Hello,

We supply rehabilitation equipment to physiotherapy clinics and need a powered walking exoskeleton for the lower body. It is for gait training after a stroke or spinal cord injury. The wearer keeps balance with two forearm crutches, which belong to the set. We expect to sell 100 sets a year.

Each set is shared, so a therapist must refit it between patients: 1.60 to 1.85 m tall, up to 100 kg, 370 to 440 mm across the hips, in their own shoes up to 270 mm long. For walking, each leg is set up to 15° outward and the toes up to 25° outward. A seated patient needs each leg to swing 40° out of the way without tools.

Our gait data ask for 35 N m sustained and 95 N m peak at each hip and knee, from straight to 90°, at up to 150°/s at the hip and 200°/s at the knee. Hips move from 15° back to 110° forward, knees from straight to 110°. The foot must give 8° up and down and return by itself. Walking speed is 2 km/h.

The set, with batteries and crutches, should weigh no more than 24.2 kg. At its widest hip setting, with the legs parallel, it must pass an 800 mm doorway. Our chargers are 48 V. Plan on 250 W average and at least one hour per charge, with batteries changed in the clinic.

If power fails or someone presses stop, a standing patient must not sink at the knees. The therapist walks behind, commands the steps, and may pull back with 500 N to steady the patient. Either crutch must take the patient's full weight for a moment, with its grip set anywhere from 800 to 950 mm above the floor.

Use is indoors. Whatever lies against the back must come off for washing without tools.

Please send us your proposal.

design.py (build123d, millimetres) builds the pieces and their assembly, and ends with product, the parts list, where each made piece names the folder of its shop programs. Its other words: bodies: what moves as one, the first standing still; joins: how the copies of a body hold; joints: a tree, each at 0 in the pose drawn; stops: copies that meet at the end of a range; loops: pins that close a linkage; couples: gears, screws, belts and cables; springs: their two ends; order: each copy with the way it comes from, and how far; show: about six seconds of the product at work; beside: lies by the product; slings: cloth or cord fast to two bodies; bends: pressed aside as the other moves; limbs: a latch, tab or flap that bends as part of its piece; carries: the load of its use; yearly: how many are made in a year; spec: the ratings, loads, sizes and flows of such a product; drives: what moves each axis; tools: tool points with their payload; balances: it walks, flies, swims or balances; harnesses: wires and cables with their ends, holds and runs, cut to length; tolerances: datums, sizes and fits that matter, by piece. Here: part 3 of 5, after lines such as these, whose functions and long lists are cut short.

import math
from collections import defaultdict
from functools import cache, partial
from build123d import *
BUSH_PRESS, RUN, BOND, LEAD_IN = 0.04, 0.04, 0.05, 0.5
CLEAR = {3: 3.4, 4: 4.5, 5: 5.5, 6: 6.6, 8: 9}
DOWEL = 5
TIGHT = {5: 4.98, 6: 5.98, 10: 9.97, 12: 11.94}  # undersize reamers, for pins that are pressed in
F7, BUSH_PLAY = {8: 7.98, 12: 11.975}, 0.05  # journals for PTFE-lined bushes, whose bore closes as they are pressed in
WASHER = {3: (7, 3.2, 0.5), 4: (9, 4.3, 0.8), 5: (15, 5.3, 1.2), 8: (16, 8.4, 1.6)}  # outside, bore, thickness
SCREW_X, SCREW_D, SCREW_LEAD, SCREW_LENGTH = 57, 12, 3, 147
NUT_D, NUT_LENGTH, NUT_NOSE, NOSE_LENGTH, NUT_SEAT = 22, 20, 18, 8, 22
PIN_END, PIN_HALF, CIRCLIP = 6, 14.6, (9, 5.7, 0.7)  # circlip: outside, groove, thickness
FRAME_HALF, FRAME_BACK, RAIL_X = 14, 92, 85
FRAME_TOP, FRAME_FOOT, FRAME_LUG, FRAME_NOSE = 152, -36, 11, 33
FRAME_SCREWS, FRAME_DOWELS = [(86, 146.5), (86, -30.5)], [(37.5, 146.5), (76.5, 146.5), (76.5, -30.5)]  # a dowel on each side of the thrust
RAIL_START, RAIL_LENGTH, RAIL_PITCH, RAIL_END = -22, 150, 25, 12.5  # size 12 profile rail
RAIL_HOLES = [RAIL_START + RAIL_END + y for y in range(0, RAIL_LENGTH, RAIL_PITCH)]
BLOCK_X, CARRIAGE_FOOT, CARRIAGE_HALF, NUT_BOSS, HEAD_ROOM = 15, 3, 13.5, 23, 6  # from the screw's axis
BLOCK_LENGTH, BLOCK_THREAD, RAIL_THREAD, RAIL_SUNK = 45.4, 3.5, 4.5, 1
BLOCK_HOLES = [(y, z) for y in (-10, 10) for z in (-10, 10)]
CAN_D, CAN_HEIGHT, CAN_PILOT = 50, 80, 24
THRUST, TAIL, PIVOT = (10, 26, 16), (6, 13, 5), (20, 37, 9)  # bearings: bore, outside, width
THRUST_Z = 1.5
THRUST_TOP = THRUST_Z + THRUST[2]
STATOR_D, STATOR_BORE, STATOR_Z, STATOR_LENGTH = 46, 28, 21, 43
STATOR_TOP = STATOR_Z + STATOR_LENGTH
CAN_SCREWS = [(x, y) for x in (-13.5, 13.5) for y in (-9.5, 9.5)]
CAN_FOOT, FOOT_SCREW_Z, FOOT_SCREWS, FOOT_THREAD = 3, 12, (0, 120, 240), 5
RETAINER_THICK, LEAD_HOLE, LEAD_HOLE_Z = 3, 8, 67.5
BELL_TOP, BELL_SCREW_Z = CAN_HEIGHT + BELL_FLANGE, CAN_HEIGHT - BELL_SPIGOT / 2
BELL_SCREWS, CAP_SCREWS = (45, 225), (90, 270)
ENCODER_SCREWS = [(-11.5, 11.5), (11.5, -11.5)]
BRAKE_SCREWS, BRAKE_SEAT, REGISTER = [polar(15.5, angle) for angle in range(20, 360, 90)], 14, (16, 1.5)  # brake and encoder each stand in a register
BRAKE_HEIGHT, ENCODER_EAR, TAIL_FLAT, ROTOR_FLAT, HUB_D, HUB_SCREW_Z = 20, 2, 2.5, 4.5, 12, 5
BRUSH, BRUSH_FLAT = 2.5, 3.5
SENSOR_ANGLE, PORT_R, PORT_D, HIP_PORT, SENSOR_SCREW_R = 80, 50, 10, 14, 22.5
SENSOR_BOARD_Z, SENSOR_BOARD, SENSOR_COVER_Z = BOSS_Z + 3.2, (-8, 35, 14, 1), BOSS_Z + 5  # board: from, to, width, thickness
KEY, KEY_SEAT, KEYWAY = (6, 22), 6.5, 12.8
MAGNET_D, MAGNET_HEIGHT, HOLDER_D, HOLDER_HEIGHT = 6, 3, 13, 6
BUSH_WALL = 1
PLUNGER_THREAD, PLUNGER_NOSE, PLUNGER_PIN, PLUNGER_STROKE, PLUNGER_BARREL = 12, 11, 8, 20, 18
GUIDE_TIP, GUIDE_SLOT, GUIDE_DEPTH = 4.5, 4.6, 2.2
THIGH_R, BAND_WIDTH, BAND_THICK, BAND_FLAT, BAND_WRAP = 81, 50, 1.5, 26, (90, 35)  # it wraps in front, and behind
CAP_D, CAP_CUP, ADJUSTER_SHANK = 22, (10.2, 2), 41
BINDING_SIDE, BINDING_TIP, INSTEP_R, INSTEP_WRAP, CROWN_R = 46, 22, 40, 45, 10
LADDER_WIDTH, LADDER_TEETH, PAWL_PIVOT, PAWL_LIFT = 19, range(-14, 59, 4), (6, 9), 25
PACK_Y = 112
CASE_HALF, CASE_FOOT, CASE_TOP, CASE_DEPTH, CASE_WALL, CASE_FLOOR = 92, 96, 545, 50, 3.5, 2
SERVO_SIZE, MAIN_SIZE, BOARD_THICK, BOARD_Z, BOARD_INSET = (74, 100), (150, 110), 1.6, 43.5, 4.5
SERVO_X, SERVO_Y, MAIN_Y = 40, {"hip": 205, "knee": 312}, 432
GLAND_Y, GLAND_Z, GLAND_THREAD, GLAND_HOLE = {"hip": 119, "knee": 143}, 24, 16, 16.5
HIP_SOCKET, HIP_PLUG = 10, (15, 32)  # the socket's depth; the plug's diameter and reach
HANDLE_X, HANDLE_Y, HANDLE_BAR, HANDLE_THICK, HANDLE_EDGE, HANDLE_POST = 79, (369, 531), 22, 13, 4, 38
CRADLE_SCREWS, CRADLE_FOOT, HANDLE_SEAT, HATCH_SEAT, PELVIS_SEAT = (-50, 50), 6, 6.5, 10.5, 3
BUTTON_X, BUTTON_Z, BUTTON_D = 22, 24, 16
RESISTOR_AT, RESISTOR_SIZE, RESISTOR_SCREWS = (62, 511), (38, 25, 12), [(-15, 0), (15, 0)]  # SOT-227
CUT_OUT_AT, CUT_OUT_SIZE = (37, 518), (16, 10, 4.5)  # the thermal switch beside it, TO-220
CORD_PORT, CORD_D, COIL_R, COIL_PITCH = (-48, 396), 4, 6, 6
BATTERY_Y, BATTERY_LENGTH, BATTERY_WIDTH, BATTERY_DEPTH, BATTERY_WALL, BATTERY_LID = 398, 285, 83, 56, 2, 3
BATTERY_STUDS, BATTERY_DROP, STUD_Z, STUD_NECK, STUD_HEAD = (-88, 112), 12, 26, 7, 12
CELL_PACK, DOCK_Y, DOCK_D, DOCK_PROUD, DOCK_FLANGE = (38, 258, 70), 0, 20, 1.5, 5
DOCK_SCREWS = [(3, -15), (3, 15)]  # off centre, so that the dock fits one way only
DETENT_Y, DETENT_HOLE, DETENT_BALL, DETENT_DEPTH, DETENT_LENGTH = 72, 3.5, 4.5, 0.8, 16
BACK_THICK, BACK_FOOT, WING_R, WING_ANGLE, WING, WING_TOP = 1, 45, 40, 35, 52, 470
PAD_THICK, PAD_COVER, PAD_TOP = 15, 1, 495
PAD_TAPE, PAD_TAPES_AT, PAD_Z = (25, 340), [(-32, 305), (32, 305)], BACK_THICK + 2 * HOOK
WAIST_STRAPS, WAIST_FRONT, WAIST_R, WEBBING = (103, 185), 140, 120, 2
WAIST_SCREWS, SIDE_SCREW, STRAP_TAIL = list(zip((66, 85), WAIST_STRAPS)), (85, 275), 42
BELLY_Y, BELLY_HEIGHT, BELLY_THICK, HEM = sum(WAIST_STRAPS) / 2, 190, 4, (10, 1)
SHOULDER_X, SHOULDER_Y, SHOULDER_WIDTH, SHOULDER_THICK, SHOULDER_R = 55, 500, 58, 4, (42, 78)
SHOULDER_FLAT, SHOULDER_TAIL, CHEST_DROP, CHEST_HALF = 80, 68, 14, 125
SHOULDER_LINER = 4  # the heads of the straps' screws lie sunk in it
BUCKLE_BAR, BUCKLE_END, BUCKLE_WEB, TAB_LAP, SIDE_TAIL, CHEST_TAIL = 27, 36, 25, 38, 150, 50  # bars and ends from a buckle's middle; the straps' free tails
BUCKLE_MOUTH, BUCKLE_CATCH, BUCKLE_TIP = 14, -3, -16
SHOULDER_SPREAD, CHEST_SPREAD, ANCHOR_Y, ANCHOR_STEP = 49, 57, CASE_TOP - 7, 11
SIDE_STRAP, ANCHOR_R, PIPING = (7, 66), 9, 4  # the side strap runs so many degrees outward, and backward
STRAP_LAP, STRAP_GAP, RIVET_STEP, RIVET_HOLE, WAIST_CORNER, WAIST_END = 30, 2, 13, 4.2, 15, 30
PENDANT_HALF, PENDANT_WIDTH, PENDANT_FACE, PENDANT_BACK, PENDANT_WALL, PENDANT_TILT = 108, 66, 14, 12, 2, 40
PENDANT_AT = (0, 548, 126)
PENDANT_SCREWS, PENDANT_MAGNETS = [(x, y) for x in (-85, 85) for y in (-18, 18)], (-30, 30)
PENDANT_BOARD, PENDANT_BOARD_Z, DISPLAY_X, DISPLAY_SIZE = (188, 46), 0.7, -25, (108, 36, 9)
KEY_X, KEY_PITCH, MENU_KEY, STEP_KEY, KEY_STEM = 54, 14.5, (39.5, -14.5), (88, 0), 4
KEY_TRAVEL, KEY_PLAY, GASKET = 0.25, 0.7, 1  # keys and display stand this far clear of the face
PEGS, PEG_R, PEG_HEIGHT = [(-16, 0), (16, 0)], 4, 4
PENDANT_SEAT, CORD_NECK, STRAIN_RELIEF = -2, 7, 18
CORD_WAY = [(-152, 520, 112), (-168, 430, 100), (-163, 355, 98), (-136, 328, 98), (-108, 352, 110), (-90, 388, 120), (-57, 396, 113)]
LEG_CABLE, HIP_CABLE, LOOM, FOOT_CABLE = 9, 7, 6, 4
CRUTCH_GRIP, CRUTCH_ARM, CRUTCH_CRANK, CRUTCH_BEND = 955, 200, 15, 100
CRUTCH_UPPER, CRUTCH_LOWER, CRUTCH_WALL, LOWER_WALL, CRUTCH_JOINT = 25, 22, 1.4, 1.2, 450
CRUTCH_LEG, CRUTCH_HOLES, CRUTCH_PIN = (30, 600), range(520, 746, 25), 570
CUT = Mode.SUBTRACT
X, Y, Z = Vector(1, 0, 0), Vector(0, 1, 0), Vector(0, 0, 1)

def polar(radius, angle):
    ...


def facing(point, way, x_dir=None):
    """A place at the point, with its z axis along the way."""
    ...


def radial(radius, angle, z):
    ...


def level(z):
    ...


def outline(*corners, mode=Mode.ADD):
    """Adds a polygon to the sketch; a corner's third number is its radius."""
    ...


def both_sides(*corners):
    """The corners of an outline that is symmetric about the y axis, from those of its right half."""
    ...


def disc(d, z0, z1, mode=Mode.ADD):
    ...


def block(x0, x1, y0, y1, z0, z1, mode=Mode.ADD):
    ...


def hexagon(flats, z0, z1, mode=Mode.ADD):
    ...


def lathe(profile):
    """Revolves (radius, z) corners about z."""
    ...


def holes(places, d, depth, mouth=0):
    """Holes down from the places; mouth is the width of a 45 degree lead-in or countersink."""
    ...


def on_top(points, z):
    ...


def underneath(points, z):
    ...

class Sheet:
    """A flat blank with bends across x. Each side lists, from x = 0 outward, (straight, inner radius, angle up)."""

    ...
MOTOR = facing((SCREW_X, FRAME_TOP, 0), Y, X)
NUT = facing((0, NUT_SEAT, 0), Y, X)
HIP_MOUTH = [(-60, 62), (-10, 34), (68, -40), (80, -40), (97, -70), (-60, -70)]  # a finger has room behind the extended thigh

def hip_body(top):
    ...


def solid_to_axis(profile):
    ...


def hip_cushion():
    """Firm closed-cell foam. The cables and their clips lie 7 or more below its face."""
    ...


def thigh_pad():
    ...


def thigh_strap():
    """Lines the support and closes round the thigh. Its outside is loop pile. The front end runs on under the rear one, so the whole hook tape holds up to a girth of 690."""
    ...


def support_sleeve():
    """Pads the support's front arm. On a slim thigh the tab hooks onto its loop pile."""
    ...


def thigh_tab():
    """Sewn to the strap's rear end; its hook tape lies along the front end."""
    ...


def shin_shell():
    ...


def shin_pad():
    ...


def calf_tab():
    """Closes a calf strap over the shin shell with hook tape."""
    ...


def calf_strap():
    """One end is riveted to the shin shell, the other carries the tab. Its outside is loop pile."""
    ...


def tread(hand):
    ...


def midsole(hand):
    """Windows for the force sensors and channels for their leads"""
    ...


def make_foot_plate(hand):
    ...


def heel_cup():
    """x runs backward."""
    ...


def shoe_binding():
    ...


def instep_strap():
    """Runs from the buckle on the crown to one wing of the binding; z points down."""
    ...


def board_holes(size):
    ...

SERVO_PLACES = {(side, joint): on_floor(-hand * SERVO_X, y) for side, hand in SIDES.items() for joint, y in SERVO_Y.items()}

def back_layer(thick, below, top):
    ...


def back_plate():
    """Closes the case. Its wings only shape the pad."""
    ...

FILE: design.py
def back_pad():
    return back_layer(PAD_THICK, PAD_Z, PAD_TOP)


def back_pad_cover():
    return back_layer(PAD_COVER, PAD_Z + PAD_THICK, PAD_TOP)


def lumbar_pad():
    return Sheet(10, ends=(34, 34)).strip(120, 14)


def seat_flap():
    with BuildSketch() as blank:
        outline(*both_sides((60, -130, 25), (CASE_HALF - 2, -60, 40), (CASE_HALF - 2, 0, 5)))
    return Sheet(BELLY_THICK, ends=(CASE_HALF, CASE_HALF)).cut(blank)


def waist_plan():
    """Half the flat across the belly, and the flat at the side, of a strap that lies on the back plate's wings."""
    plate = back_layer(BACK_THICK, 0, CASE_TOP)
    tip = plate.place(plate.x1, 0, BACK_THICK + WEBBING).position
    across, forward = polar(WAIST_CORNER, 90 - WING_ANGLE)
    return tip.X + WAIST_CORNER - across - WAIST_R, PACK_Y + WAIST_FRONT - WAIST_R - tip.Z - forward


def waist_strap():
    """Runs from its pull ring on the abdominal pad round the waist, and under the back pad to a screw in the case."""
    front, flank = waist_plan()
    sheet = Sheet(WEBBING, [(front - WAIST_END, WAIST_R, 90), (flank, WAIST_CORNER, 90 - WING_ANGLE), (WING, WING_R - WEBBING, WING_ANGLE)], ends=(STRAP_TAIL, 0))
    return sheet.strip(BAND_WIDTH, 8, [(sheet.x1 - STRAP_TAIL + CASE_HALF - x, 0) for x, _ in WAIST_SCREWS], CLEAR[5])


def anchor_strap():
    """Runs from a screw in the case round the edge of the back pad, and takes the side strap"""
    sheet = Sheet(WEBBING, [(STRAP_TAIL, WING_R - WEBBING, WING_ANGLE), (WING + WEBBING, ANCHOR_R, 180 - WING_ANGLE)], ends=(STRAP_LAP, 0))
    return sheet.strip(38, 3, [(SIDE_SCREW[0] - CASE_HALF + STRAP_TAIL, 0)], CLEAR[5])


def abdominal_pad():
    side = [(waist_plan()[0], WAIST_R - BELLY_THICK, 90)]
    return Sheet(BELLY_THICK, side, side, (26, 26)).strip(BELLY_HEIGHT, 25)


def make_edge_binding():
    side = [(waist_plan()[0], WAIST_R, 90)]
    return Sheet(HEM[1], side, side, (2, 2)).strip(HEM[0], 1).bent()


def shoulder_strap(hand):
    """x runs up from the back plate, over the shoulder, where the strap sweeps outward, and down the chest."""
    sheet = Sheet(SHOULDER_THICK, [(CASE_TOP - SHOULDER_Y + 16, SHOULDER_R[0], 90), (SHOULDER_FLAT, SHOULDER_R[1], 90)], ends=(SHOULDER_TAIL, 0))
    half, start, end = SHOULDER_WIDTH / 2, sheet.x1 - SHOULDER_TAIL, sheet.x1
    nape, collar = list(sheet.stages(1))[1][:2]
    inner, outer = ([(0, y, 5), (nape + 9, y, 25), (collar - 9, y + SHOULDER_SPREAD, 25), (start + 20, y + SHOULDER_SPREAD, 60)] for y in (-half, half))
    corners = [*inner, (end, CHEST_SPREAD - 20, 12), (end, CHEST_SPREAD + 20, 12), *reversed(outer)]
    with BuildSketch() as blank:
        outline(*[(x, -hand * y, r) for x, y, r in corners])
        with Locations(*[(ANCHOR_Y - SHOULDER_Y, y) for y in (-ANCHOR_STEP, ANCHOR_STEP)]):
            Circle(CLEAR[4] / 2, mode=CUT)
    return sheet.cut(blank)


def shoulder_liner():
    """Lies between a shoulder strap and the back, as far as the top of the shoulder. It peels off for washing."""
    eyes = [(ANCHOR_Y - SHOULDER_Y, y) for y in (-ANCHOR_STEP, ANCHOR_STEP)]
    sheet = Sheet(SHOULDER_LINER, [(CASE_TOP - SHOULDER_Y + 16, SHOULDER_R[0] - SHOULDER_LINER, 90)], ends=(5, 0))
    return sheet.strip(SHOULDER_WIDTH, 5, eyes, WASHER[4][0] + 1)


def on_chest():
    """Where a shoulder strap's tail begins."""
    sheet = shoulder_strap(1)
    return (Pos(0, SHOULDER_Y, BACK_THICK) * Rot(0, 0, 90) * sheet.place(sheet.x1 - SHOULDER_TAIL, 0)).position


REEVED = [(BUCKLE_END - BUCKLE_BAR, SHOULDER_THICK / 2, 180)]  # from a buckle's end round its bar


def buckle_tab():
    """Loops round the bar of the buckle's socket; its ends are sewn to both faces of the shoulder strap."""
    return Sheet(WEBBING, (), REEVED, (TAB_LAP + STRAP_GAP, TAB_LAP + STRAP_GAP + REEVED[0][0])).strip(BUCKLE_WEB, 1)


def side_strap():
    """From the anchor strap under the arm and through the ladder lock of the buckle's plug. Its tail takes in 170 or lets out 120."""
    anchor, angle, radii = anchor_strap(), SIDE_STRAP[1], (30, 10)
    depth, (cos, sin) = on_chest().Z - SHOULDER_THICK - WEBBING - BACK_THICK - anchor.place(anchor.x1, 0).position.Z, polar(1, angle)
    slant = (depth - (sum(radii) + WEBBING) * (1 - cos)) / sin
    return Sheet(WEBBING, [(STRAP_GAP, radii[0], -angle), (slant, radii[1], angle)], REEVED, (STRAP_LAP, SIDE_TAIL)).strip(BUCKLE_WEB, 1)


def chest_strap():
    """From a shoulder strap through one of the chest buckle's two ladder locks."""
    return Sheet(WEBBING, (), REEVED, (CHEST_HALF - BUCKLE_END, CHEST_TAIL)).strip(BUCKLE_WEB, 1)


# ==== Pendant. z points out of its face.
def pendant_outline(less):
    x, y = PENDANT_HALF - less, PENDANT_WIDTH / 2 - less
    outline((-x, -y - 2, 28 - less), (0, 5 - y, 400), (x, -y - 2, 28 - less), (x, y + 2, 28 - less), (0, y - 5, 400), (-x, y + 2, 28 - less))


def key_outline(kind, grow=0.0):
    if kind == "arrow":
        outline((-4.5 - grow, -6 - grow, 1), (1.5 + grow / 2, -6 - grow, 1.5), (6.5 + 1.3 * grow, 0, 2), (1.5 + grow / 2, 6 + grow, 1.5), (-4.5 - grow, 6 + grow, 1))
    elif kind == "side":
        outline((-4.5 - grow, -5.5 - grow, 1), (5.5 + grow, -5.5 - grow, 5 + grow), (5.5 + grow, 5.5 + grow, 5 + grow), (-4.5 - grow, 5.5 + grow, 1))
    elif kind == "enter":
        RegularPolygon(6 + grow, 6, major_radius=False, rotation=30)
    else:
        Circle(5 + grow)


ARROW_KEYS = [Pos(KEY_X, 0) * Rot(0, 0, a) * Pos(KEY_PITCH, 0) for a in (0, 180, 90, 270)]
KEYS = {"side": ARROW_KEYS[:2], "arrow": ARROW_KEYS[2:], "enter": [Pos(KEY_X, 0)], "round": [Pos(MENU_KEY), Pos(STEP_KEY)]}
CORD_ENTRY = facing((-PENDANT_HALF, 0, -5), -X)


def make_pendant_front():
    roof, board = PENDANT_FACE - PENDANT_WALL, PENDANT_BOARD_Z + BOARD_THICK
    with BuildPart() as part:
        with BuildSketch():
            pendant_outline(0)
        extrude(amount=PENDANT_FACE)
        fillet(part.edges().group_by(Axis.Z)[-1], 4)
        with BuildSketch():
            pendant_outline(PENDANT_WALL + 0.5)
        extrude(amount=roof, mode=CUT)
        with BuildSketch(level(PENDANT_FACE)):  # the guard round the step button, and the boss over the cord
            with Locations(STEP_KEY):
                Ellipse(10, 18)
                Ellipse(8, 15.5, mode=CUT)
            SlotCenterPoint((13 - PENDANT_HALF, 0), (15 - PENDANT_HALF, 0), 13)
        extrude(amount=1.5)
        with Locations(*PENDANT_SCREWS):
            disc(7, board, roof)
        holes(underneath(PENDANT_SCREWS, board), 2.3, roof - board)
        with BuildSketch(level(roof)):
            with Locations((DISPLAY_X, 0)):
                RectangleRounded(DISPLAY_SIZE[0] - 6, DISPLAY_SIZE[1] - 4, 3)
            for kind, places in KEYS.items():
                with Locations(*places):
                    key_outline(kind, 0.3)
        extrude(amount=PENDANT_WALL, mode=CUT)
        with BuildSketch(level(PENDANT_FACE)):
            with Locations((DISPLAY_X, 0)):
                RectangleRounded(DISPLAY_SIZE[0] - 1, DISPLAY_SIZE[1] + 1, 5.5)
        extrude(amount=-0.8, mode=CUT)
    return part.part


def make_pendant_back():
    with BuildPart() as part:
        with BuildSketch():
            pendant_outline(0)
        extrude(amount=-PENDANT_BACK)
        fillet(part.edges().group_by(Axis.Z)[0], 3)
        with BuildSketch():
            pendant_outline(PENDANT_WALL + 0.5)
        extrude(amount=PENDANT_WALL - PENDANT_BACK, mode=CUT)
        with Locations(*PENDANT_SCREWS):
            disc(9.5, 1 - PENDANT_BACK, 0)
            disc(7, 0, PENDANT_BOARD_Z)
        with Locations(*[(x, 0) for x in PENDANT_MAGNETS]):
            disc(10, 1 - PENDANT_BACK, 4.5 - PENDANT_BACK)
        with Locations(*PEGS):
            disc(2 * PEG_R + 5, 1 - PENDANT_BACK, PEG_HEIGHT + 2 - PENDANT_BACK)
        holes(underneath(PEGS, -PENDANT_BACK), 2 * PEG_R + 0.6, PEG_HEIGHT + 0.4, 1)
        holes(underneath(PENDANT_SCREWS, -PENDANT_BACK), 6.2, PENDANT_BACK + PENDANT_SEAT)
        holes(on_top(PENDANT_SCREWS, PENDANT_BOARD_Z), 3.2, PENDANT_BACK)
        holes(underneath([(x, 0) for x in PENDANT_MAGNETS], -PENDANT_BACK), MAGNET_D + 0.2, MAGNET_HEIGHT)
        holes([CORD_ENTRY], CORD_NECK, 4)
    return part.part


def make_key(kind):
    """z = 0 is the top of its flange."""
    with BuildPart() as part:
        with BuildSketch():
            key_outline(kind)
        extrude(amount=KEY_PLAY + PENDANT_WALL + 2)
        fillet(part.edges().group_by(Axis.Z)[-1], 0.8)
        with BuildSketch():
            key_outline(kind, 1.1)
        extrude(amount=-1.2)
        disc(6, -KEY_STEM, 0)
        disc(3.7, -KEY_STEM, 2 - KEY_STEM, CUT)
    return part.part


def display_gasket():
    length, width, _ = DISPLAY_SIZE
    with BuildSketch() as blank:
        RectangleRounded(length + 2, width + 4, 3)
        RectangleRounded(length - 6, width - 4, 3, mode=CUT)
    return Sheet(GASKET, ends=(length / 2 + 1,) * 2).cut(blank)


def make_display_gasket():
    return display_gasket().bent()


PENDANT = Pos(PENDANT_AT) * Rot(-PENDANT_TILT, 0, 0)
HANDLE_Z = CASE_DEPTH + HANDLE_POST
CRADLE = Pos(0, HANDLE_Y[1], HANDLE_Z + HANDLE_THICK)


def make_pendant_cradle():
    seat = CRADLE.inverse() * PENDANT * Pos(0, 0, -PENDANT_BACK)
    low, high = ((seat * Pos(0, y)).position for y in (-14, 14))
    with BuildPart() as part:
        with BuildSketch():
            RectangleRounded(2 * CRADLE_SCREWS[1] + 14, 12, 4)
        extrude(amount=CRADLE_FOOT)
        with BuildSketch(Plane.YZ):
            outline((-6, 0), (6, 0), (high.Y, high.Z - 5, 1), (high.Y, high.Z, 1), (low.Y, low.Z, 1))
        extrude(amount=PENDANT_MAGNETS[1] + 9, both=True)
        with Locations(*[seat * Pos(peg) for peg in PEGS]):  # two pegs keep the pendant from sliding or turning on its magnets
            disc(2 * PEG_R, 0, PEG_HEIGHT - 1)
            with Locations((0, 0, PEG_HEIGHT - 0.5)):
                Cone(PEG_R, PEG_R - 1, 1)
        holes([seat * Pos(x, 0) for x in PENDANT_MAGNETS], MAGNET_D + 0.2, MAGNET_HEIGHT)
        holes(on_top([(x, 0) for x in CRADLE_SCREWS], CRADLE_FOOT), CLEAR[4], CRADLE_FOOT)
    return part.part


# ==== Bare boards
def make_board(size, eyes):
    with BuildPart() as part:
        with BuildSketch():
            Rectangle(*size)
            with Locations(*eyes):
                Circle(1.6, mode=CUT)
        extrude(amount=BOARD_THICK)
    return part.part


def make_servo_board():
    return make_board(SERVO_SIZE, board_holes(SERVO_SIZE))


CORD_WINDOW = (-CORD_PORT[0], CORD_PORT[1] - MAIN_Y)


def make_main_board():
    with BuildPart() as part:
        add(make_board(MAIN_SIZE, board_holes(MAIN_SIZE)))
        holes(on_top([CORD_WINDOW], BOARD_THICK), PORT_D, BOARD_THICK)
    return part.part


def make_pendant_board():
    return make_board(PENDANT_BOARD, PENDANT_SCREWS)


def make_angle_sensor_board():
    start, end, width, thick = SENSOR_BOARD
    with BuildPart() as part:
        block(start, end, -width / 2, width / 2, 0, thick)
    return part.part


# ==== Crutches. z runs up from the tip, and the grip points along x.
CRUTCH_KNEE = Pos(-CRUTCH_BEND, 0, CRUTCH_GRIP + 40) * Rot(0, -CRUTCH_CRANK, 0) * Pos(CRUTCH_BEND, 0, 0)
CRUTCH_TOP = CRUTCH_KNEE * Pos(0, 0, CRUTCH_ARM)
CRUTCH_RIVETS = [Pos(0, 0, CRUTCH_GRIP - 25), CRUTCH_TOP * Pos(0, 0, -15)]
CRUTCH_COLLARS, FOREARM_HOLES = [Pos(0, 0, CRUTCH_JOINT), CRUTCH_TOP * Pos(0, 0, -55), CRUTCH_TOP * Pos(0, 0, -130)], (70, 90)


def make_crutch_upper_tube():
    with BuildPart() as part:
        with BuildLine():
            shaft = Line((0, 0, CRUTCH_JOINT), (0, 0, CRUTCH_GRIP + 40))
            TangentArc(shaft @ 1, CRUTCH_KNEE.position, tangent=Z)
            Line(CRUTCH_KNEE.position, CRUTCH_TOP.position)
        with BuildSketch(level(CRUTCH_JOINT)):
            Circle(CRUTCH_UPPER / 2)
            Circle(CRUTCH_UPPER / 2 - CRUTCH_WALL, mode=CUT)
        sweep()
        holes([place * radial(CRUTCH_UPPER, 90, 0) for place in CRUTCH_RIVETS], TIGHT[DOWEL], 2 * CRUTCH_UPPER)
        holes([radial(CRUTCH_UPPER, 90, z) for z in CRUTCH_HOLES] + [CRUTCH_TOP * radial(CRUTCH_UPPER, 90, -z) for z in FOREARM_HOLES], DOWEL + 0.1, 2 * CRUTCH_UPPER)
    return part.part


def make_crutch_lower_tube():
    with BuildPart() as part:
        disc(CRUTCH_LOWER, *CRUTCH_LEG)
        disc(CRUTCH_LOWER - 2 * LOWER_WALL, *CRUTCH_LEG, CUT)
        holes([radial(CRUTCH_LOWER, 90, CRUTCH_PIN)], DOWEL, 2 * CRUTCH_LOWER)
    return part.part


def make_crutch_grip():
    """Solid from the hub to the palm; only its outer end is hollow."""
    with BuildPart() as part:
        lathe([(0, -45), (15, -45), (18, -30, 20), (18, 21, 10), (15, 28), (0, 28)])
        with BuildSketch():
            outline((0, 0), (0, 17), (40, 15.5, 200), (78, 18, 120), (112, 15), (112, 0))
        revolve(axis=Axis.X)
        with BuildSketch(Plane.XZ):
            outline((110, -17, 4), (130, -17, 4), (130, 24, 4), (110, 24, 4))
        extrude(amount=16, both=True)
        with BuildSketch():
            outline((64, 0), (78, 12, 10), (130, 11), (130, 0))
        revolve(axis=Axis.X, mode=CUT)
        disc(CRUTCH_UPPER + 0.2, -45, 28, CUT)
        holes([radial(20, 90, -25)], DOWEL + 0.1, 40)
    return part.part


def make_crutch_cuff():
    with BuildPart() as part:
        lathe([(0, -30), (16, -30), (17.5, -22, 10), (17.5, 14, 12), (0, 14)])
        with BuildSketch(level(-24)):
            with Locations((62, 0)):
                Circle(48)
                Circle(45, mode=CUT)
            with Locations((110, 0)):
                Rectangle(30, 30, mode=CUT)
        extrude(amount=40)
        with Locations(facing((0, 0, 12), Y)):
            disc(22, -15, 15)
            disc(9, -16, 16)
        disc(CRUTCH_UPPER + 0.2, -30, 0, CUT)
        holes([radial(20, 90, -15)], DOWEL + 0.1, 40)
    return part.part


# ==== Pieces that are cut flat and bent, and pieces that share a function
def make_hip_cushion():
    return hip_cushion().bent()


def make_thigh_pad():
    return thigh_pad().bent()


def make_thigh_strap():
    return thigh_strap().bent()


def make_support_sleeve():
    return support_sleeve().bent()


def make_buckle_tab():
    return buckle_tab().bent()


def make_thigh_tab():
    return thigh_tab().bent()


def make_calf_tab():
    return calf_tab().bent()


def make_shin_shell():
    return shin_shell().bent()


def make_shin_pad():
    return shin_pad().bent()


def make_calf_strap():
    return calf_strap().bent()


def make_heel_cup():
    return heel_cup().bent()


def make_shoe_binding():
    return shoe_binding().bent()


def make_instep_strap():
    return instep_strap().bent()


def make_back_plate():
    return back_plate().bent()


def make_back_pad():
    return back_pad().bent()


def make_back_pad_cover():
    return back_pad_cover().bent()


def make_lumbar_pad():
    return lumbar_pad().bent()


def make_seat_flap():
    return seat_flap().bent()


def make_waist_strap():
    return waist_strap().bent()


def make_abdominal_pad():
    return abdominal_pad().bent()


def make_side_strap():
    return side_strap().bent()


def make_anchor_strap():
    return anchor_strap().bent()


def make_shoulder_liner():
    return shoulder_liner().bent()


def make_chest_strap():
    return chest_strap().bent()


def make_left_tread():
    return tread(1).bent()


def make_left_midsole():
    return midsole(1).bent()


def make_left_shoulder_strap():
    return shoulder_strap(1).bent()


def make_right_tread():
    return tread(-1).bent()


def make_right_midsole():
    return midsole(-1).bent()


def make_right_shoulder_strap():
    return shoulder_strap(-1).bent()


def make_left_foot_plate():
    return make_foot_plate(1)

def make_right_foot_plate():
    return make_foot_plate(-1)


def make_side_key():
    return make_key("side")


def make_arrow_key():
    return make_key("arrow")


def make_enter_key():
    return make_key("enter")


def make_round_key():
    return make_key("round")


# ==== Bought parts, drawn simply
def tube(outside, bore, z0, z1):
    with BuildPart() as part:
        disc(outside, z0, z1)
        if bore:
            disc(bore, z0, z1, CUT)
    return part.part


def make_screw(kind, d, length):
    r = d / 2
    head = {"cap": [(r, 0), (0.75 * d + 0.5, 0), (0.75 * d + 0.5, 0.9 * d), (0.65 * d + 0.5, d)],
            "button": [(r, 0), (min(0.95 * d, 0.875 * d + 0.375 * (d < 6)), 0), (0.86 * d, 0.22 * d), (0.4 * d, 0.55 * d)],
            "countersunk": [(r, -0.62 * d), (1.12 * d, 0)], "tapping": [(r, 0), (2.75, 0), (2.75, 1.4), (1.8, 2.4)],
            "flat tapping": [(r, -r), (d, 0)], "set": [(r, 0)]}[kind]
    with BuildPart() as part:
        lathe(solid_to_axis([(0.8 * r, -length), (r, 0.1 * d - length), *head]))
        hexagon(0.6 * d, head[-1][1] - 0.35 * d, head[-1][1], CUT)
    return part.part


def make_nut(d, flats, height, collar=0):
    with BuildPart() as part:
        hexagon(flats, 0, height)
        disc(0.88 * flats, 0, height + collar)
        disc(d, 0, height + collar, CUT)
    return part.part


def make_washer(d):
    outside, bore, thick = WASHER[d]
    return tube(outside, bore, 0, thick)


def make_dowel(d, length):
    with BuildPart() as part:
        disc(d, 0, length)
        chamfer(part.edges().filter_by(GeomType.CIRCLE), d / 10)
    return part.part


def make_circlip():
    outside, groove, thick = CIRCLIP
    with BuildPart() as part:
        add(tube(outside, groove, 0, thick))
        block(0, outside, -0.4, 0.4, 0, thick, CUT)
    return part.part


def make_rivet(grip):
    with BuildPart() as part:
        lathe([(0, -grip - 2.4), (3.5, -grip - 2.4, 2.3), (3.5, -grip), (2, -grip), (2, 0), (3.5, 0), (3.5, 2.4, 2.3), (0, 2.4)])
    return part.part


def make_inner_ring(bore, outside, width):
    return tube(bore + 0.32 * (outside - bore), bore, 0, width)


def make_outer_ring(bore, outside, width):
    return tube(outside, bore + 0.32 * (outside - bore) + RUN, 0, width)


def make_flanged_bush(bore, flange, length):
    with BuildPart() as part:
        disc(bore + 2 * BUSH_WALL + BUSH_PRESS, BUSH_WALL - length, 0)
        disc(flange, 0, BUSH_WALL)
        disc(bore + BUSH_PLAY, -length, BUSH_WALL, CUT)
    return part.part


def make_rail():
    with BuildPart() as part:
        block(RAIL_X - 8, RAIL_X, RAIL_START, RAIL_START + RAIL_LENGTH, -6, 6)
        with Locations((0, 0, 6), (0, 0, -6)):
            block(RAIL_X - 6.5, RAIL_X - 4.5, RAIL_START, RAIL_START + RAIL_LENGTH, -1, 1, CUT)
        holes([facing((RAIL_X, y, 0), X) for y in RAIL_HOLES], 4, RAIL_THREAD)
    return part.part


def make_rail_block():
    top, ends = RAIL_X - SCREW_X - 8, (-BLOCK_LENGTH / 2, BLOCK_LENGTH / 2)
    with BuildPart() as part:
        block(BLOCK_X, BLOCK_X + 10, *ends, -CARRIAGE_HALF, CARRIAGE_HALF)
        for x0, x1, half in ((-0.02, 1.52, 6.02), (1.52, 3.48, 5.02), (3.48, 8, 6.02)):
            block(top + x0, top + x1, *ends, -half, half, CUT)
        holes([facing((BLOCK_X, y, z), -X) for y, z in BLOCK_HOLES], 3, BLOCK_THREAD)
    return part.part


JOURNAL = (STATOR_TOP - 1, STATOR_TOP + 7, BELL_TOP + BRAKE_HEIGHT + 8)  # the locknut's thread, and the shaft's end


def make_ball_screw():
    with BuildPart() as part:
        disc(SCREW_D, THRUST_Z - SCREW_LENGTH, THRUST_Z)
        disc(THRUST[0], THRUST_Z, JOURNAL[1])
        disc(TAIL[0], *JOURNAL[1:])
        block(ROTOR_FLAT, THRUST[0], -THRUST[0], THRUST[0], STATOR_Z, JOURNAL[1], CUT)
        block(TAIL_FLAT, TAIL[0], -TAIL[0], TAIL[0], BELL_TOP, JOURNAL[2], CUT)
    return part.part


def make_ball_nut():
    with BuildPart() as part:
        disc(NUT_D, 0, NUT_LENGTH)
        disc(NUT_NOSE, -NOSE_LENGTH, 0)
        disc(SCREW_D + RUN, -NOSE_LENGTH, NUT_LENGTH, CUT)
    return part.part


def make_motor_stator():
    with BuildPart() as part:
        disc(STATOR_D - BOND, STATOR_Z, STATOR_TOP)
        disc(STATOR_D - 4, STATOR_TOP, STATOR_TOP + 1.5)  # the ring that joins the windings
        disc(STATOR_BORE, STATOR_Z, STATOR_TOP + 1.5, CUT)
    return part.part


def make_motor_rotor():
    with BuildPart() as part:
        disc(14, THRUST_TOP, STATOR_TOP)
        disc(STATOR_BORE - 1, STATOR_Z + 2, STATOR_TOP - 2)
        disc(THRUST[0] + RUN / 2, THRUST_TOP, STATOR_TOP, CUT)
        block(ROTOR_FLAT + RUN / 2, 6, -3, 3, STATOR_Z + 2, STATOR_TOP)
    return part.part


def make_lead_bush():
    with BuildPart() as part:
        lathe([(3.4, -2), ((LEAD_HOLE - BOND) / 2, -2), ((LEAD_HOLE - BOND) / 2, 0), (4.8, 0), (4.8, 0.6), (3.4, 0.6)])
    return part.part


def make_brake():
    with BuildPart() as part:
        disc(40, 0, BRAKE_HEIGHT)
        disc(REGISTER[0] - RUN, 0.2 - REGISTER[1], 0)
        disc(HUB_D + 0.4, -REGISTER[1], BRAKE_HEIGHT, CUT)
        holes([Pos(0, 0, BRAKE_HEIGHT)], *REGISTER)
        holes([radial(20, 0, HUB_SCREW_Z)], 4, 20)
        holes(on_top(BRAKE_SCREWS, BRAKE_HEIGHT), HEAD_ROOM, BRAKE_HEIGHT - BRAKE_SEAT)
        holes(on_top(BRAKE_SCREWS, BRAKE_HEIGHT), CLEAR[3], BRAKE_HEIGHT)
        holes(on_top(ENCODER_SCREWS, BRAKE_HEIGHT), 3, BRAKE_HEIGHT - BRAKE_SEAT)
    return part.part


def make_tail_hub(top):
    with BuildPart() as part:
        add(tube(HUB_D, TAIL[0] + BOND, 2, top))
        block(TAIL_FLAT + BOND / 2, 4, -2, 2, 2, top)
        holes([radial(HUB_D / 2, 0, HUB_SCREW_Z)], 3, HUB_D / 2)
    return part.part


def make_motor_encoder():
    with BuildPart() as part:
        with BuildSketch():
            SlotCenterPoint((0, 0), ENCODER_SCREWS[0], 7)
        extrude(amount=ENCODER_EAR)
        disc(22, 0, 9)
        disc(REGISTER[0] - RUN, 0.2 - REGISTER[1], 0)
        disc(HUB_D + 0.4, -REGISTER[1], 9, CUT)
        holes([radial(11, 0, HUB_SCREW_Z)], 4, 11)
        holes(on_top(ENCODER_SCREWS, ENCODER_EAR), CLEAR[3], ENCODER_EAR)
    return part.part


def make_parallel_key():
    with BuildPart() as part:
        with BuildSketch(Plane.YZ.offset(KEY_SEAT)):
            SlotOverall(KEY[1], KEY[0], rotation=90)
        extrude(amount=KEY[0])
    return part.part


def make_plunger_body():
    with BuildPart() as part:
        disc(PLUNGER_THREAD, -PLUNGER_NOSE, PLUNGER_BARREL)
        hexagon(14, 0, 5)
        disc(PLUNGER_PIN, -PLUNGER_NOSE, PLUNGER_BARREL, CUT)
        disc(PLUNGER_PIN + 1, -6, PLUNGER_STROKE - 4, CUT)
    return part.part


def make_plunger_pin():
    tip, r, top = -PLUNGER_NOSE - PLUNGER_STROKE, (PLUNGER_PIN - RUN) / 2, PLUNGER_BARREL
    with BuildPart() as part:
        lathe([(0, tip), (r - LEAD_IN, tip), (r, tip + LEAD_IN), (r, top), (6.2, top), (6.2, top - 8), (7.5, top - 8), (7.5, top - 3), (10, top - 1), (10, top + 3, 2), (0, top + 3)])
        disc(PLUNGER_PIN + 1 - RUN, -6, -4)
    return part.part


def make_guide_screw():
    with BuildPart() as part:
        lathe(solid_to_axis([(GUIDE_TIP / 2, -7.8), (GUIDE_TIP / 2, -5.5), (3, -5.5), (3, 0), (5, 0), (5, 3, 0.5)]))
        hexagon(3, 1, 3, CUT)
    return part.part


def make_ankle_adjuster():
    with BuildPart() as part:
        disc(10, 0, ADJUSTER_SHANK)
        with Locations(facing((0, 0, ADJUSTER_SHANK + 11), Y)):
            disc(27, -6, 6)
            disc(12, -6, 6, CUT)
    return part.part


def make_grommet(bore, wall):
    with BuildPart() as part:
        lathe([(bore / 2, -wall - 0.6), (PORT_D / 2 + 0.4, -wall - 0.6), (PORT_D / 2 + 0.4, -wall), (PORT_D / 2, -wall), (PORT_D / 2, 0), (6.5, 0), (6, 1), (bore / 2, 1)])
    return part.part


def make_hip_brush():
    """The bristles of two strips meet across the hip housing's mouth."""
    with BuildPart() as part:
        with BuildSketch():
            outline(*hip_body(FRAME_TOP))
            offset(amount=-BRUSH, mode=CUT)
            outline(*[(x - 0.3, y - 0.5) for x, y in HIP_MOUTH], mode=Mode.INTERSECT)
        extrude(amount=BRUSH_FLAT)
    return part.part


def clip_eye(cable):
    """The middle of a cable clip's eye, from its screw."""
    return Pos(cable / 2 + 6.5, 0, cable / 2 + 1.5)


def make_cable_clip(cable):
    with BuildPart() as part:
        block(-5, cable / 2 + 6.5, -5, 5, 0, 2)
        with Locations(clip_eye(cable) * Rot(90, 0, 0)):
            disc(cable + 2.8, -5, 5)
            disc(cable, -5, 5, CUT)
        disc(CLEAR[4], 0, 2, CUT)
    return part.part


def make_tie_mount():
    with BuildPart() as part:
        block(-8, 8, -8, 8, 0, 1)
        block(-3, 3, -5, 5, 1, 4)
        block(-3, 3, -2.2, 2.2, 1, 2.6, CUT)
    return part.part


def make_cable_gland(cable):
    with BuildPart() as part:
        lathe(solid_to_axis([(8, -8), (8, 5.5), (10.6, 5.5), (10.6, 19), (7.6, 25)]))
        hexagon(19, 0, 3.5)
        disc(cable, -8, 25, CUT)
    return part.part


def make_button(head, height):
    with BuildPart() as part:
        lathe([(0, -24), (BUTTON_D / 2, -24), (BUTTON_D / 2, 0), (9.5, 0), (9.5, 2), (7, 2), (7, height - 4), (head / 2, height - 4), (head / 2, height, 2), (0, height)])
    return part.part


def make_battery_stud():
    """The cone under its head draws the lid in against the ball plunger."""
    with BuildPart() as part:
        neck = BATTERY_LID + 0.3
        lathe(solid_to_axis([(2.5, -8), (2.5, 0), (STUD_NECK / 2, 0), (STUD_NECK / 2, neck), (STUD_NECK / 2 + 0.7, neck), (STUD_HEAD / 2, neck + 1), (STUD_HEAD / 2, neck + 2)]))
    return part.part


def make_ball_plunger():
    with BuildPart() as part:
        disc(8, -DETENT_LENGTH, 0)
        with Locations((0, 0, DETENT_DEPTH - DETENT_BALL / 2)):
            Sphere(DETENT_BALL / 2)
        hexagon(4, -DETENT_LENGTH, 3 - DETENT_LENGTH, CUT)
    return part.part


def make_battery_dock():
    """Its poles lie side by side across the pack, which keeps their order on either side. It reaches into the lid, where the pack's contacts lie sunk."""
    with BuildPart() as part:
        disc(DOCK_D - 0.2, -12, DOCK_PROUD)
        with BuildSketch(level(-CASE_WALL)):
            RectangleRounded(DOCK_D + 4, 38, 5)
        extrude(amount=-DOCK_FLANGE)
        holes(on_top(DOCK_SCREWS, -CASE_WALL), 3, DOCK_FLANGE)
    return part.part


def make_braking_resistor():
    with BuildPart() as part:
        add(make_slab(*RESISTOR_SIZE))
        with BuildSketch(level(2)):
            for x, y in RESISTOR_SCREWS:
                SlotCenterPoint((1.5 * x, y), (x, y), 8.4)
        extrude(amount=RESISTOR_SIZE[2], mode=CUT)
        holes(on_top(RESISTOR_SCREWS, 2), 4.3, 2)
    return part.part


def make_thermal_switch():
    reach, width, height = CUT_OUT_SIZE
    with BuildPart() as part:
        block(-3, reach, -width / 2, width / 2, 0, 1.3)
        block(4, reach, -width / 2, width / 2, 0, height)
        disc(3.7, 0, height, CUT)
    return part.part


def make_hip_plug():
    d, reach = HIP_PLUG
    with BuildPart() as part:
        lathe(solid_to_axis([(5, -7), (5.9, -4), (5.5, -4), (5.5, 2), (d / 2, 2), (d / 2, reach - 10), (HIP_CABLE / 2 + 1, reach)]))
    return part.part


def make_hip_socket():
    with BuildPart() as part:
        disc(GLAND_THREAD, -HIP_SOCKET, 0)
        disc(20, 0, 2)
        disc(11 + RUN, -4, 2, CUT)
        disc(12, -7, -4, CUT)
    return part.part


def make_cell_pack():
    depth, length, width = CELL_PACK
    back, under = BATTERY_DEPTH - STUD_Z - BATTERY_WALL, BATTERY_LID + 3
    with BuildPart() as part:
        block(back - depth, back, -length / 2, length / 2, under, under + width)
        block(-DOCK_D / 2, DOCK_D / 2, -DOCK_D / 2, DOCK_D / 2, DOCK_PROUD, under)
    return part.part


def make_slab(length, width, height, base=0):
    with BuildPart() as part:
        block(-length / 2, length / 2, -width / 2, width / 2, base, base + height)
    return part.part


def make_key_switch():
    with BuildPart() as part:
        block(-3, 3, -3, 3, 0, 3.5)
        disc(3.5 + RUN, 1, 3.5, CUT)
        disc(4.6, 1 - KEY_TRAVEL, 1.8, CUT)
    return part.part


def make_switch_plunger():
    with BuildPart() as part:
        disc(3.5, 1, 7)
        disc(4.5, 1, 1.8)
    return part.part


def make_buckle_half(socket):
    """The strap passes round the bar, and its own pull nips the tail under the bridge."""
    way, slot, half = -1 if socket else 1, BUCKLE_WEB / 2 + 0.5, BUCKLE_WEB / 2 + 4
    with BuildPart() as part:
        with BuildSketch():
            outline((BUCKLE_MOUTH, -half), (way * BUCKLE_END, -half, 3), (way * BUCKLE_END, half, 3), (BUCKLE_MOUTH, half))
        extrude(amount=6, both=True)
        fillet([e for e in part.edges().filter_by(Plane.XY) if abs(e.center().X - BUCKLE_MOUTH) > 0.1], 1.5)
        block(way * (BUCKLE_BAR - 6), way * (BUCKLE_END - 5), -slot, slot, -6, 6, CUT)
        block(way * BUCKLE_BAR, way * BUCKLE_END, -slot, slot, -6, SHOULDER_THICK / 2 + WEBBING - 0.3, CUT)
        with Locations(facing((way * BUCKLE_BAR, 0, 0), Y)):
            disc(SHOULDER_THICK, -slot, slot)
        if socket:
            block(BUCKLE_TIP - 2, BUCKLE_MOUTH, -slot, slot, -3, 3, CUT)
            with BuildSketch():
                outline((BUCKLE_CATCH, half), (BUCKLE_CATCH, 8, 4), (BUCKLE_TIP + 2, 8, 6), (BUCKLE_TIP - 2, half))
                mirror(about=Plane.XZ)
            extrude(amount=6, both=True, mode=CUT)
        else:
            with BuildSketch():
                outline((BUCKLE_TIP, -4, 2), (BUCKLE_TIP, 4, 2), (BUCKLE_MOUTH, 4), (BUCKLE_MOUTH, -4))
            extrude(amount=3 - RUN, both=True)
    return part.part


def make_buckle_arm():
    """One of the plug's two springy arms; its barb catches in the socket's side."""
    edge, barb = BUCKLE_WEB / 2 + 0.5 - RUN, BUCKLE_CATCH - RUN
    with BuildPart() as part:
        with BuildSketch():
            outline((BUCKLE_MOUTH, edge), (barb, edge), (barb, edge + 1.5), (barb - 3, edge + 1.5, 8), (BUCKLE_TIP, edge - 0.5), (BUCKLE_TIP, edge - 1.5), (BUCKLE_MOUTH, edge - 1.5))
        extrude(amount=3 - RUN, both=True)
    return part.part


def make_ladder_strap():
    """Rises from one wing of the binding and runs through the buckle. z = 0 is the top of the instep strap."""
    slope = 90 - INSTEP_WRAP
    x, z = -shoe_binding().place(shoe_binding().x1, 0).position.X, polar(CROWN_R, slope)[0] - CROWN_R - WEBBING
    (run, rise), (across, up), knee = polar(BINDING_TIP, slope), polar(2, slope + 90), x + (2 - z) / math.tan(math.radians(slope))
    teeth = [corner for tooth in reversed(LADDER_TEETH) for corner in ((tooth, 5.2), (tooth, 4))]
    with BuildPart() as part:
        with BuildSketch(Plane.XZ):
            outline((x - run, z - rise), (knee, 2, 6), (LADDER_TEETH[-1] + 4, 2), (LADDER_TEETH[-1] + 4, 4), *teeth, (knee - 2 * math.tan(math.radians(slope / 2)), 4, 8), (x - run + across, z - rise + up))
        extrude(amount=LADDER_WIDTH / 2, both=True)
    return part.part


def make_ratchet_buckle():
    half = LADDER_WIDTH / 2 + 0.2
    with BuildPart() as part:
        with BuildSketch(Plane.XZ):
            outline((0, 0), (28, 0), (28, 7, 3), (10, 13, 3), (0, 13, 4))
        extrude(amount=half + 2.5, both=True)
        block(0, 28, -half, half, 2, 13, CUT)
        with BuildSketch(Plane.XZ):
            with Locations(PAWL_PIVOT):
                Circle(1.5)
        extrude(amount=half, both=True)
    return part.part


def make_ratchet_pawl():
    nose = LADDER_TEETH[7] - RUN
    with BuildPart() as part:
        with BuildSketch(Plane.XZ):
            outline((nose, 4.3), (nose, 8), (8, 12.5, 3), (-8, 13, 0.7), (-8, 11.5, 0.7), (4, 6, 3), (11, 5.6))
            with Locations(PAWL_PIVOT):
                Circle(1.55, mode=CUT)
        extrude(amount=LADDER_WIDTH / 2, both=True)
    return part.part


def make_d_ring():
    with BuildPart() as part:
        with BuildSketch():
            outline((0, -15, 4), (24, -15, 15), (24, 15, 15), (0, 15, 4))
            outline((3.5, -11.5, 1), (20.5, -11.5, 11.5), (20.5, 11.5, 11.5), (3.5, 11.5, 1), mode=CUT)
        extrude(amount=3.5)
    return part.part


def make_strap_piping():
    """Lies along the shoulder strap's front bend, as far as the chest strap."""
    radius = SHOULDER_R[1] + SHOULDER_THICK + PIPING / 2
    with BuildPart() as part:
        with BuildLine(Plane.YZ):
            Line((BUCKLE_WEB / 2 - CHEST_DROP, 0), (0, 0))
            TangentArc((0, 0), (radius, -radius), tangent=(1, 0))
        with BuildSketch(Plane.XZ.offset(CHEST_DROP - BUCKLE_WEB / 2)):
            Circle(PIPING / 2 + 0.3)
        sweep()
    return part.part


CORD_ENDS = [PENDANT * CORD_ENTRY, Pos(*CORD_PORT, CASE_DEPTH)]


def make_coiled_cord():
    """Hangs from the pendant's end and comes back up into the case."""
    tips = [(place * Pos(0, 0, STRAIN_RELIEF)).position for place in CORD_ENDS]
    spine = Edge.make_spline([tips[0], *CORD_WAY, tips[1]], [-X, -Z])
    count = 6 * round(spine.length / COIL_PITCH)
    points, side = [], Z
    for k in range(count + 1):
        along, inward = spine % (k / count), min(k, count - k)
        side = (side - along * side.dot(along)).normalized().rotate(Axis((0, 0, 0), along), max(0, min(60, 5 * (inward - 50))))
        points.append(spine @ (k / count) + side * COIL_R * math.sin(math.radians(min(90, 2 * inward))) ** 2)
    ways, arcs = [-X] + [(b - a).normalized() for a, b in zip(points[1::2], points[3::2])] + [-Z], []
    for start, end, way, way_out in zip(points[::2], points[2::2], ways, ways[1:]):  # each third of a turn is two tangent arcs
        chord, both = end - start, (end - start).dot(way + way_out)
        reach = chord.dot(chord) / (both + math.sqrt(both**2 + 2 * (1 - way.dot(way_out)) * chord.dot(chord)))
        arcs.append(Edge.make_tangent_arc(start, way, (start + end + (way - way_out) * reach) / 2))
        arcs.append(Edge.make_tangent_arc(arcs[-1] @ 1, arcs[-1] % 1, end))
    return Solid.sweep(Face(Wire.make_circle(CORD_D / 2, Plane(tips[0], z_dir=-X))), Wire(arcs))


def make_strain_relief():
    with BuildPart() as part:
        lathe(solid_to_axis([(CORD_NECK / 2 - 0.3, -7), (CORD_NECK / 2 + 0.6, -2.6), (CORD_NECK / 2, -2.6), (CORD_NECK / 2, 0), (5.5, 0), (5.5, 6), (3.6, 6), (3, STRAIN_RELIEF)]))
        for z in range(8, STRAIN_RELIEF - 2, 3):
            disc(12 - z / 4, z, z + 1.5)
    return part.part


def make_crutch_tip():
    with BuildPart() as part:
        lathe([(0, 0), (22, 0, 6), (22, 22, 3), (0, 22)])
    return part.part


def make_tip_socket():
    bore = 0.97 * CRUTCH_LOWER
    with BuildPart() as part:
        lathe([(0, 22), (22, 22), (21, 52, 8), (15, 62, 8), (15, 76), (bore / 2, 76), (bore / 2, CRUTCH_LEG[0]), (0, CRUTCH_LEG[0])])
    return part.part


# ==== Where each copy goes, on which body, and in what order
PLACES, BODIES = defaultdict(list), defaultdict(list, torso=[])
JOINS, JOINTS, STOPS, LOOPS, COUPLES, SPRINGS, LIMBS, SLINGS, BENDS = [], [], [], [], [], [], [], [], []
KNOWN = {}  # the copies and places that the wiring refers to
FLIP = Rot(180, 0, 0)


def point(place, *offset):
    return [round(v, 3) for v in (place * Pos(*offset) if offset else place).position]


def heading(place, way):
    return [round(v, 6) for v in ((place * Pos(way)).position - place.position).normalized()]


def both_ways(place, x):
    return [place * Rot(0, 0, turn) * Pos(x, 0) for turn in (0, 180)]


def place_of(copy):
    piece, _, number = copy.rpartition("-")
    return PLACES[piece][int(number) - 1]


class Group:
    """A sub-assembly. A way is the side that a piece comes from, in its own coordinates."""

    def __init__(self, name, body):
        self.name, self.body, self.steps = name, body, []

    def copy(self, piece, place, body=None, join=None):
        PLACES[piece].append(place)
        name = f"{piece}-{len(PLACES[piece])}"
        BODIES[body or self.body].append(name)
        JOINS.extend([name, other, join[0]] for other in (join[1:] if join else ()))
        return name

    def step(self, names, place, way=Z, travel=40, **words):
        self.steps.append({"put": names, **(words or ({"from": heading(place, way), "travel": travel} if self.steps else {}))})

    def put(self, piece, place, way=Z, travel=40, body=None, join=None, **words):
        name = self.copy(piece, place, body, join)
        self.step([name], place, way, travel, **words)
        return name

    def put_all(self, piece, places, way=Z, travel=40, body=None, join=None):
        names = [self.copy(piece, place, body, join) for place in places]
        self.step(names, places[0], way, travel)
        return names

    def put_unit(self, fixed, moving, place, way=Z, travel=40):
        """Both parts of a bought unit, each as (piece, body, join)."""
        names = [self.copy(piece, place, body, join) for piece, body, join in (fixed, moving)]
        self.step(names, place, way, travel)
        return names

    def fit(self, group, place, way=Z, travel=60, **words):
        self.step(["@" + group.name], place, way, travel, **words)
        self.steps.insert(-1, {"group": group.name, "steps": group.steps})


def joint(name, kind, on, moves, place, axis, span=None, stops=None, **words):
    JOINTS.append({"name": name, "type": kind, "on": on, "moves": moves, "at": point(place), "axis": heading(place, axis), **({"range": list(span)} if span else {}), **words})
    STOPS.extend({"joint": name, "at": end, "between": list(stops)} for end in (span if stops else ()))


def carriage_y(crank, crank_angle, rod):
    x, y = polar(crank, crank_angle)
    return y + math.sqrt(rod**2 - (SCREW_X - x) ** 2)


def build_cartridge(name, housing, base, pin, braked):
    """Frame, rail, ball screw and motor. pin is the carriage's place."""
    group, slider, rotor, motor = Group(f"{name} cartridge", housing), f"{name} carriage", f"{name} rotor", base * MOTOR
    frame = group.put("Drive frame", base)
    group.put_all("Dowel 5x35", [base * Pos(x, y, -17.5) for x, y in FRAME_DOWELS], join=("press", frame))
    group.step([group.copy("Rail", base), group.copy("Rail block", pin, slider)], base, -X, 60)
    group.put_all("Countersunk screw M4x10", [base * facing((FRAME_BACK - RAIL_SUNK, y, 0), X) for y in RAIL_HOLES])
    group.put("Carriage", pin, -X, 60, slider)
    group.put_all("Cap screw M3x6", [pin * facing((BLOCK_X - CARRIAGE_FOOT, y, z), -X) for y, z in BLOCK_HOLES], body=slider)
    screw, nut = group.copy("Ball screw", motor, rotor), group.copy("Ball nut", pin * NUT, slider)
    group.step([screw, nut], motor, Z, 180)
    group.put("Bearing block", motor, Z, 120)
    group.put_unit(("Thrust bearing outer ring", housing, None), ("Thrust bearing inner ring", rotor, None), motor * Pos(0, 0, THRUST_Z), Z, 120)
    group.put("Bearing retainer", motor * Pos(0, 0, THRUST_TOP), Z, 110)
    group.put_all("Countersunk screw M3x30", [motor * p for p in on_top(CAN_SCREWS, THRUST_TOP + RETAINER_THICK)], Z, 120)
    can = group.put("Motor can", motor, Z, 120)
    for angle in FOOT_SCREWS:
        group.put("Button screw M3x6", motor * radial(CAN_D / 2, angle, FOOT_SCREW_Z))
    # The rotor sits on the journal's flat, and the locknut clamps it against the inner rings.
    stator, magnets = group.put_unit(("Motor stator", housing, ("glue", can)), ("Motor rotor", rotor, None), motor, Z, 110)
    group.put("Lead bush", motor * radial(CAN_D / 2, 180, LEAD_HOLE_Z), join=("glue", can))
    group.put("Locknut", motor * Pos(0, 0, STATOR_TOP), Z, 60, rotor)
    rear = Group(f"{name} end bell", housing)
    bell = rear.put("End bell", motor * Pos(0, 0, CAN_HEIGHT))
    # The tail bearing floats: its inner ring is a close push fit on the screw
    rear.put_unit(("Tail bearing outer ring", housing, ("press", bell)), ("Tail bearing inner ring", rotor, ("press", screw)), motor * Pos(0, 0, CAN_HEIGHT - 2.5 - TAIL[2]), -Z)
    group.fit(rear, motor)
    for angle in BELL_SCREWS:
        group.put("Button screw M3x8", motor * radial(CAN_D / 2, angle, BELL_SCREW_Z))
    top, on_flat = motor * Pos(0, 0, BELL_TOP), radial(TAIL_FLAT + 3, 0, HUB_SCREW_Z)
    if braked:
        KNOWN[name, "brake"], _ = group.put_unit(("Brake", housing, None), ("Brake hub", rotor, None), top)
        group.put_all("Cap screw M3x20", [top * p for p in on_top(BRAKE_SCREWS, BRAKE_SEAT)])
        group.put("Set screw M3x3", top * on_flat, body=rotor)
        top *= Pos(0, 0, BRAKE_HEIGHT)
    KNOWN[name, "encoder"], _ = group.put_unit(("Motor encoder", housing, None), ("Encoder hub", rotor, None), top)
    group.put("Set screw M3x3", top * on_flat, body=rotor)
    put_washered(group, "Cap screw M3x8", 3, [top * p for p in on_top(ENCODER_SCREWS, ENCODER_EAR)])  # 0.2 N m: they hold only the encoder
    KNOWN[name, "motor"] = [stator, magnets]
    COUPLES.append({"follows": rotor, "drive": slider, "ratio": -360 / SCREW_LEAD, "between": [screw, nut], "unit": True})
    return group
